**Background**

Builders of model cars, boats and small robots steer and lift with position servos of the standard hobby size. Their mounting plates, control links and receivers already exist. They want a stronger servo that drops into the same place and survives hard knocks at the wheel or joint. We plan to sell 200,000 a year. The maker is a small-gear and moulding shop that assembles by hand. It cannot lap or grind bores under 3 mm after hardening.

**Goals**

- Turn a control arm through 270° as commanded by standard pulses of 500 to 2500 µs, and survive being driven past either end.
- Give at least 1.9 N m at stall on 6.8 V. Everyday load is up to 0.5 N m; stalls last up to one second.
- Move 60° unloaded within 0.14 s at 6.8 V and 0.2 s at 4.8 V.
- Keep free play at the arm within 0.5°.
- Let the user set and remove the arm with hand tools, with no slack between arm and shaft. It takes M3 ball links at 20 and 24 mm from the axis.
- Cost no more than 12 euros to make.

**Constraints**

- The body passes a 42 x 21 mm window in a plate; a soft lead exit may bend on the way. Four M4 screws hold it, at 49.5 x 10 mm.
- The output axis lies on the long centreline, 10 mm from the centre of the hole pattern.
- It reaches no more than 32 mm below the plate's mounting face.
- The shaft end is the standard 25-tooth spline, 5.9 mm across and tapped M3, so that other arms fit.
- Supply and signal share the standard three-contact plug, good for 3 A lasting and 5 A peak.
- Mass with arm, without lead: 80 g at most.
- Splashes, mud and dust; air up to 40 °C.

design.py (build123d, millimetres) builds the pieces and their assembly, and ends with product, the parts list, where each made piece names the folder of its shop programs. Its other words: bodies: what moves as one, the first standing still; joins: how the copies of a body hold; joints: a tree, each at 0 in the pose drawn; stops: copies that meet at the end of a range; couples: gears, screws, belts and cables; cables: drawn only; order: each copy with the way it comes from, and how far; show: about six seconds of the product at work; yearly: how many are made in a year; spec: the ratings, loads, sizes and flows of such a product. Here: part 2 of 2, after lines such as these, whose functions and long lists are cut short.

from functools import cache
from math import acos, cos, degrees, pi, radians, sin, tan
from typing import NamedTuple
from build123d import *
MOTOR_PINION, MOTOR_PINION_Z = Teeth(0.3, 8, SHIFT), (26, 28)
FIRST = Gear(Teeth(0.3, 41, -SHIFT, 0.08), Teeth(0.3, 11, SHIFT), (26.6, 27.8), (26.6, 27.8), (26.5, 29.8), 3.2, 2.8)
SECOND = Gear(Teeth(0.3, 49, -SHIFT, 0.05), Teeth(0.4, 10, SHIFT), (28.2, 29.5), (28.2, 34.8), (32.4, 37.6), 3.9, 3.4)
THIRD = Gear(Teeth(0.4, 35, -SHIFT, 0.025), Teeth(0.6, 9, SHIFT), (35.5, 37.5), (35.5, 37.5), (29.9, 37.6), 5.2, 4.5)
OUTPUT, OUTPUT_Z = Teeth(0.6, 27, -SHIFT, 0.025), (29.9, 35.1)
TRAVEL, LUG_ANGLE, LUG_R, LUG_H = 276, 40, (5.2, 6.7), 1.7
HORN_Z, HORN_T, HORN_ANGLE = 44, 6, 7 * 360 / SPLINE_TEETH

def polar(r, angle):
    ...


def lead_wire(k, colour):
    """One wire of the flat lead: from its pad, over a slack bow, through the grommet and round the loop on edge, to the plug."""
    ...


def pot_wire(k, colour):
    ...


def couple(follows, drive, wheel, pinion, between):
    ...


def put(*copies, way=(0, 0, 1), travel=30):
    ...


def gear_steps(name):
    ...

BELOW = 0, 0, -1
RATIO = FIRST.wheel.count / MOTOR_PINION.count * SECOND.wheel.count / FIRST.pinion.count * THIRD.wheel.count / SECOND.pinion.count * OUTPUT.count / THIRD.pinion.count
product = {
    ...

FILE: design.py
    "couples": [
        couple("first gear", "motor", FIRST.wheel, MOTOR_PINION, ["First wheel-1", "Motor pinion-1"]),
        couple("second gear", "first gear", SECOND.wheel, FIRST.pinion, ["Second wheel-1", "First pinion-1"]),
        couple("third gear", "second gear", THIRD.wheel, SECOND.pinion, ["Third wheel-1", "Second pinion-1"]),
        couple("output", "third gear", OUTPUT, THIRD.pinion, ["Output gear-1", "Third pinion-1"]),
    ],
    "stops": [{"joint": "output", "at": end, "between": ["Output gear-1", "Middle case-1"]} for end in (-TRAVEL / 2, TRAVEL / 2)],
    "cables": [*map(lead_wire, (-1, 0, 1), ("white plastic", "red plastic", "black plastic")),
               *map(pot_wire, (-1, 0, 1), ("black plastic", "yellow plastic", "red plastic"))],
    "order": [
        {"put": ["Middle case-1"]},
        put("Centre pin-1", "End pin-1"), put("Stub sleeve-1"),
        {"group": "drive", "steps": [{"put": ["Motor-1", "Motor shaft-1"]}, put("Motor pinion-1")]}, put("@drive", way=BELOW),
        put("Motor screw-1", "Motor screw-2"),
        *gear_steps("First"), *gear_steps("Second"),
        put("Output gear-1"),  # the sleeve is greased first
        *gear_steps("Third"), put("Inner ring-1", "Outer ring-1"), put("O-ring-1"),
        put("Gasket-1"),  # gears, pins and O-ring are greased first
        {"group": "lid", "steps": [{"put": ["Top cover-1"]}, put("Pin bush-1", "Pin bush-2", way=BELOW)]}, put("@lid"),
        put("Potentiometer-1", "Potentiometer shaft-1", way=BELOW, travel=40),
        put("Potentiometer screw-1", "Potentiometer screw-2", way=BELOW),
        put("Gasket-2", way=BELOW), put("Board-1", way=BELOW),
        put("Plug-1"),  # it comes on its lead, which is threaded through the grommet and soldered here
        put("Grommet-1", way=(1, 0, 0)), put("Bottom cover-1", way=BELOW),
        put(*[f"Case screw-{n}" for n in (1, 2, 3, 4)], way=BELOW, travel=40),
        put("Label-1"), put("Horn-1"),
        put("Clamp screw-1", way=(*polar(1, HORN_ANGLE + 90), 0)), put("Clamp screw-2", way=(*polar(1, HORN_ANGLE - 90), 0)),
    ],
    "show": [{"move": {"motor": RATIO * angle}, "seconds": seconds} for angle, seconds in ((135, 1.5), (-135, 3), (0, 1.5))],
    "spec": {
        "size": [None, None, HORN_Z + HORN_T], "grams": 67, "volts": 6.8, "watts": 22,  # at stall
        "mates": [["Output gear-1", "M3"], ["Horn-1", "M3"]], "loads": [{"joint": "output", "newton_metres": 2.1}],
        "work": [{"drive": "motor", "by": "motor", "out": "output", "travel": 270, "newtons": 2100, "rated": 12}],  # the motor at its 4 A limit
    },
}
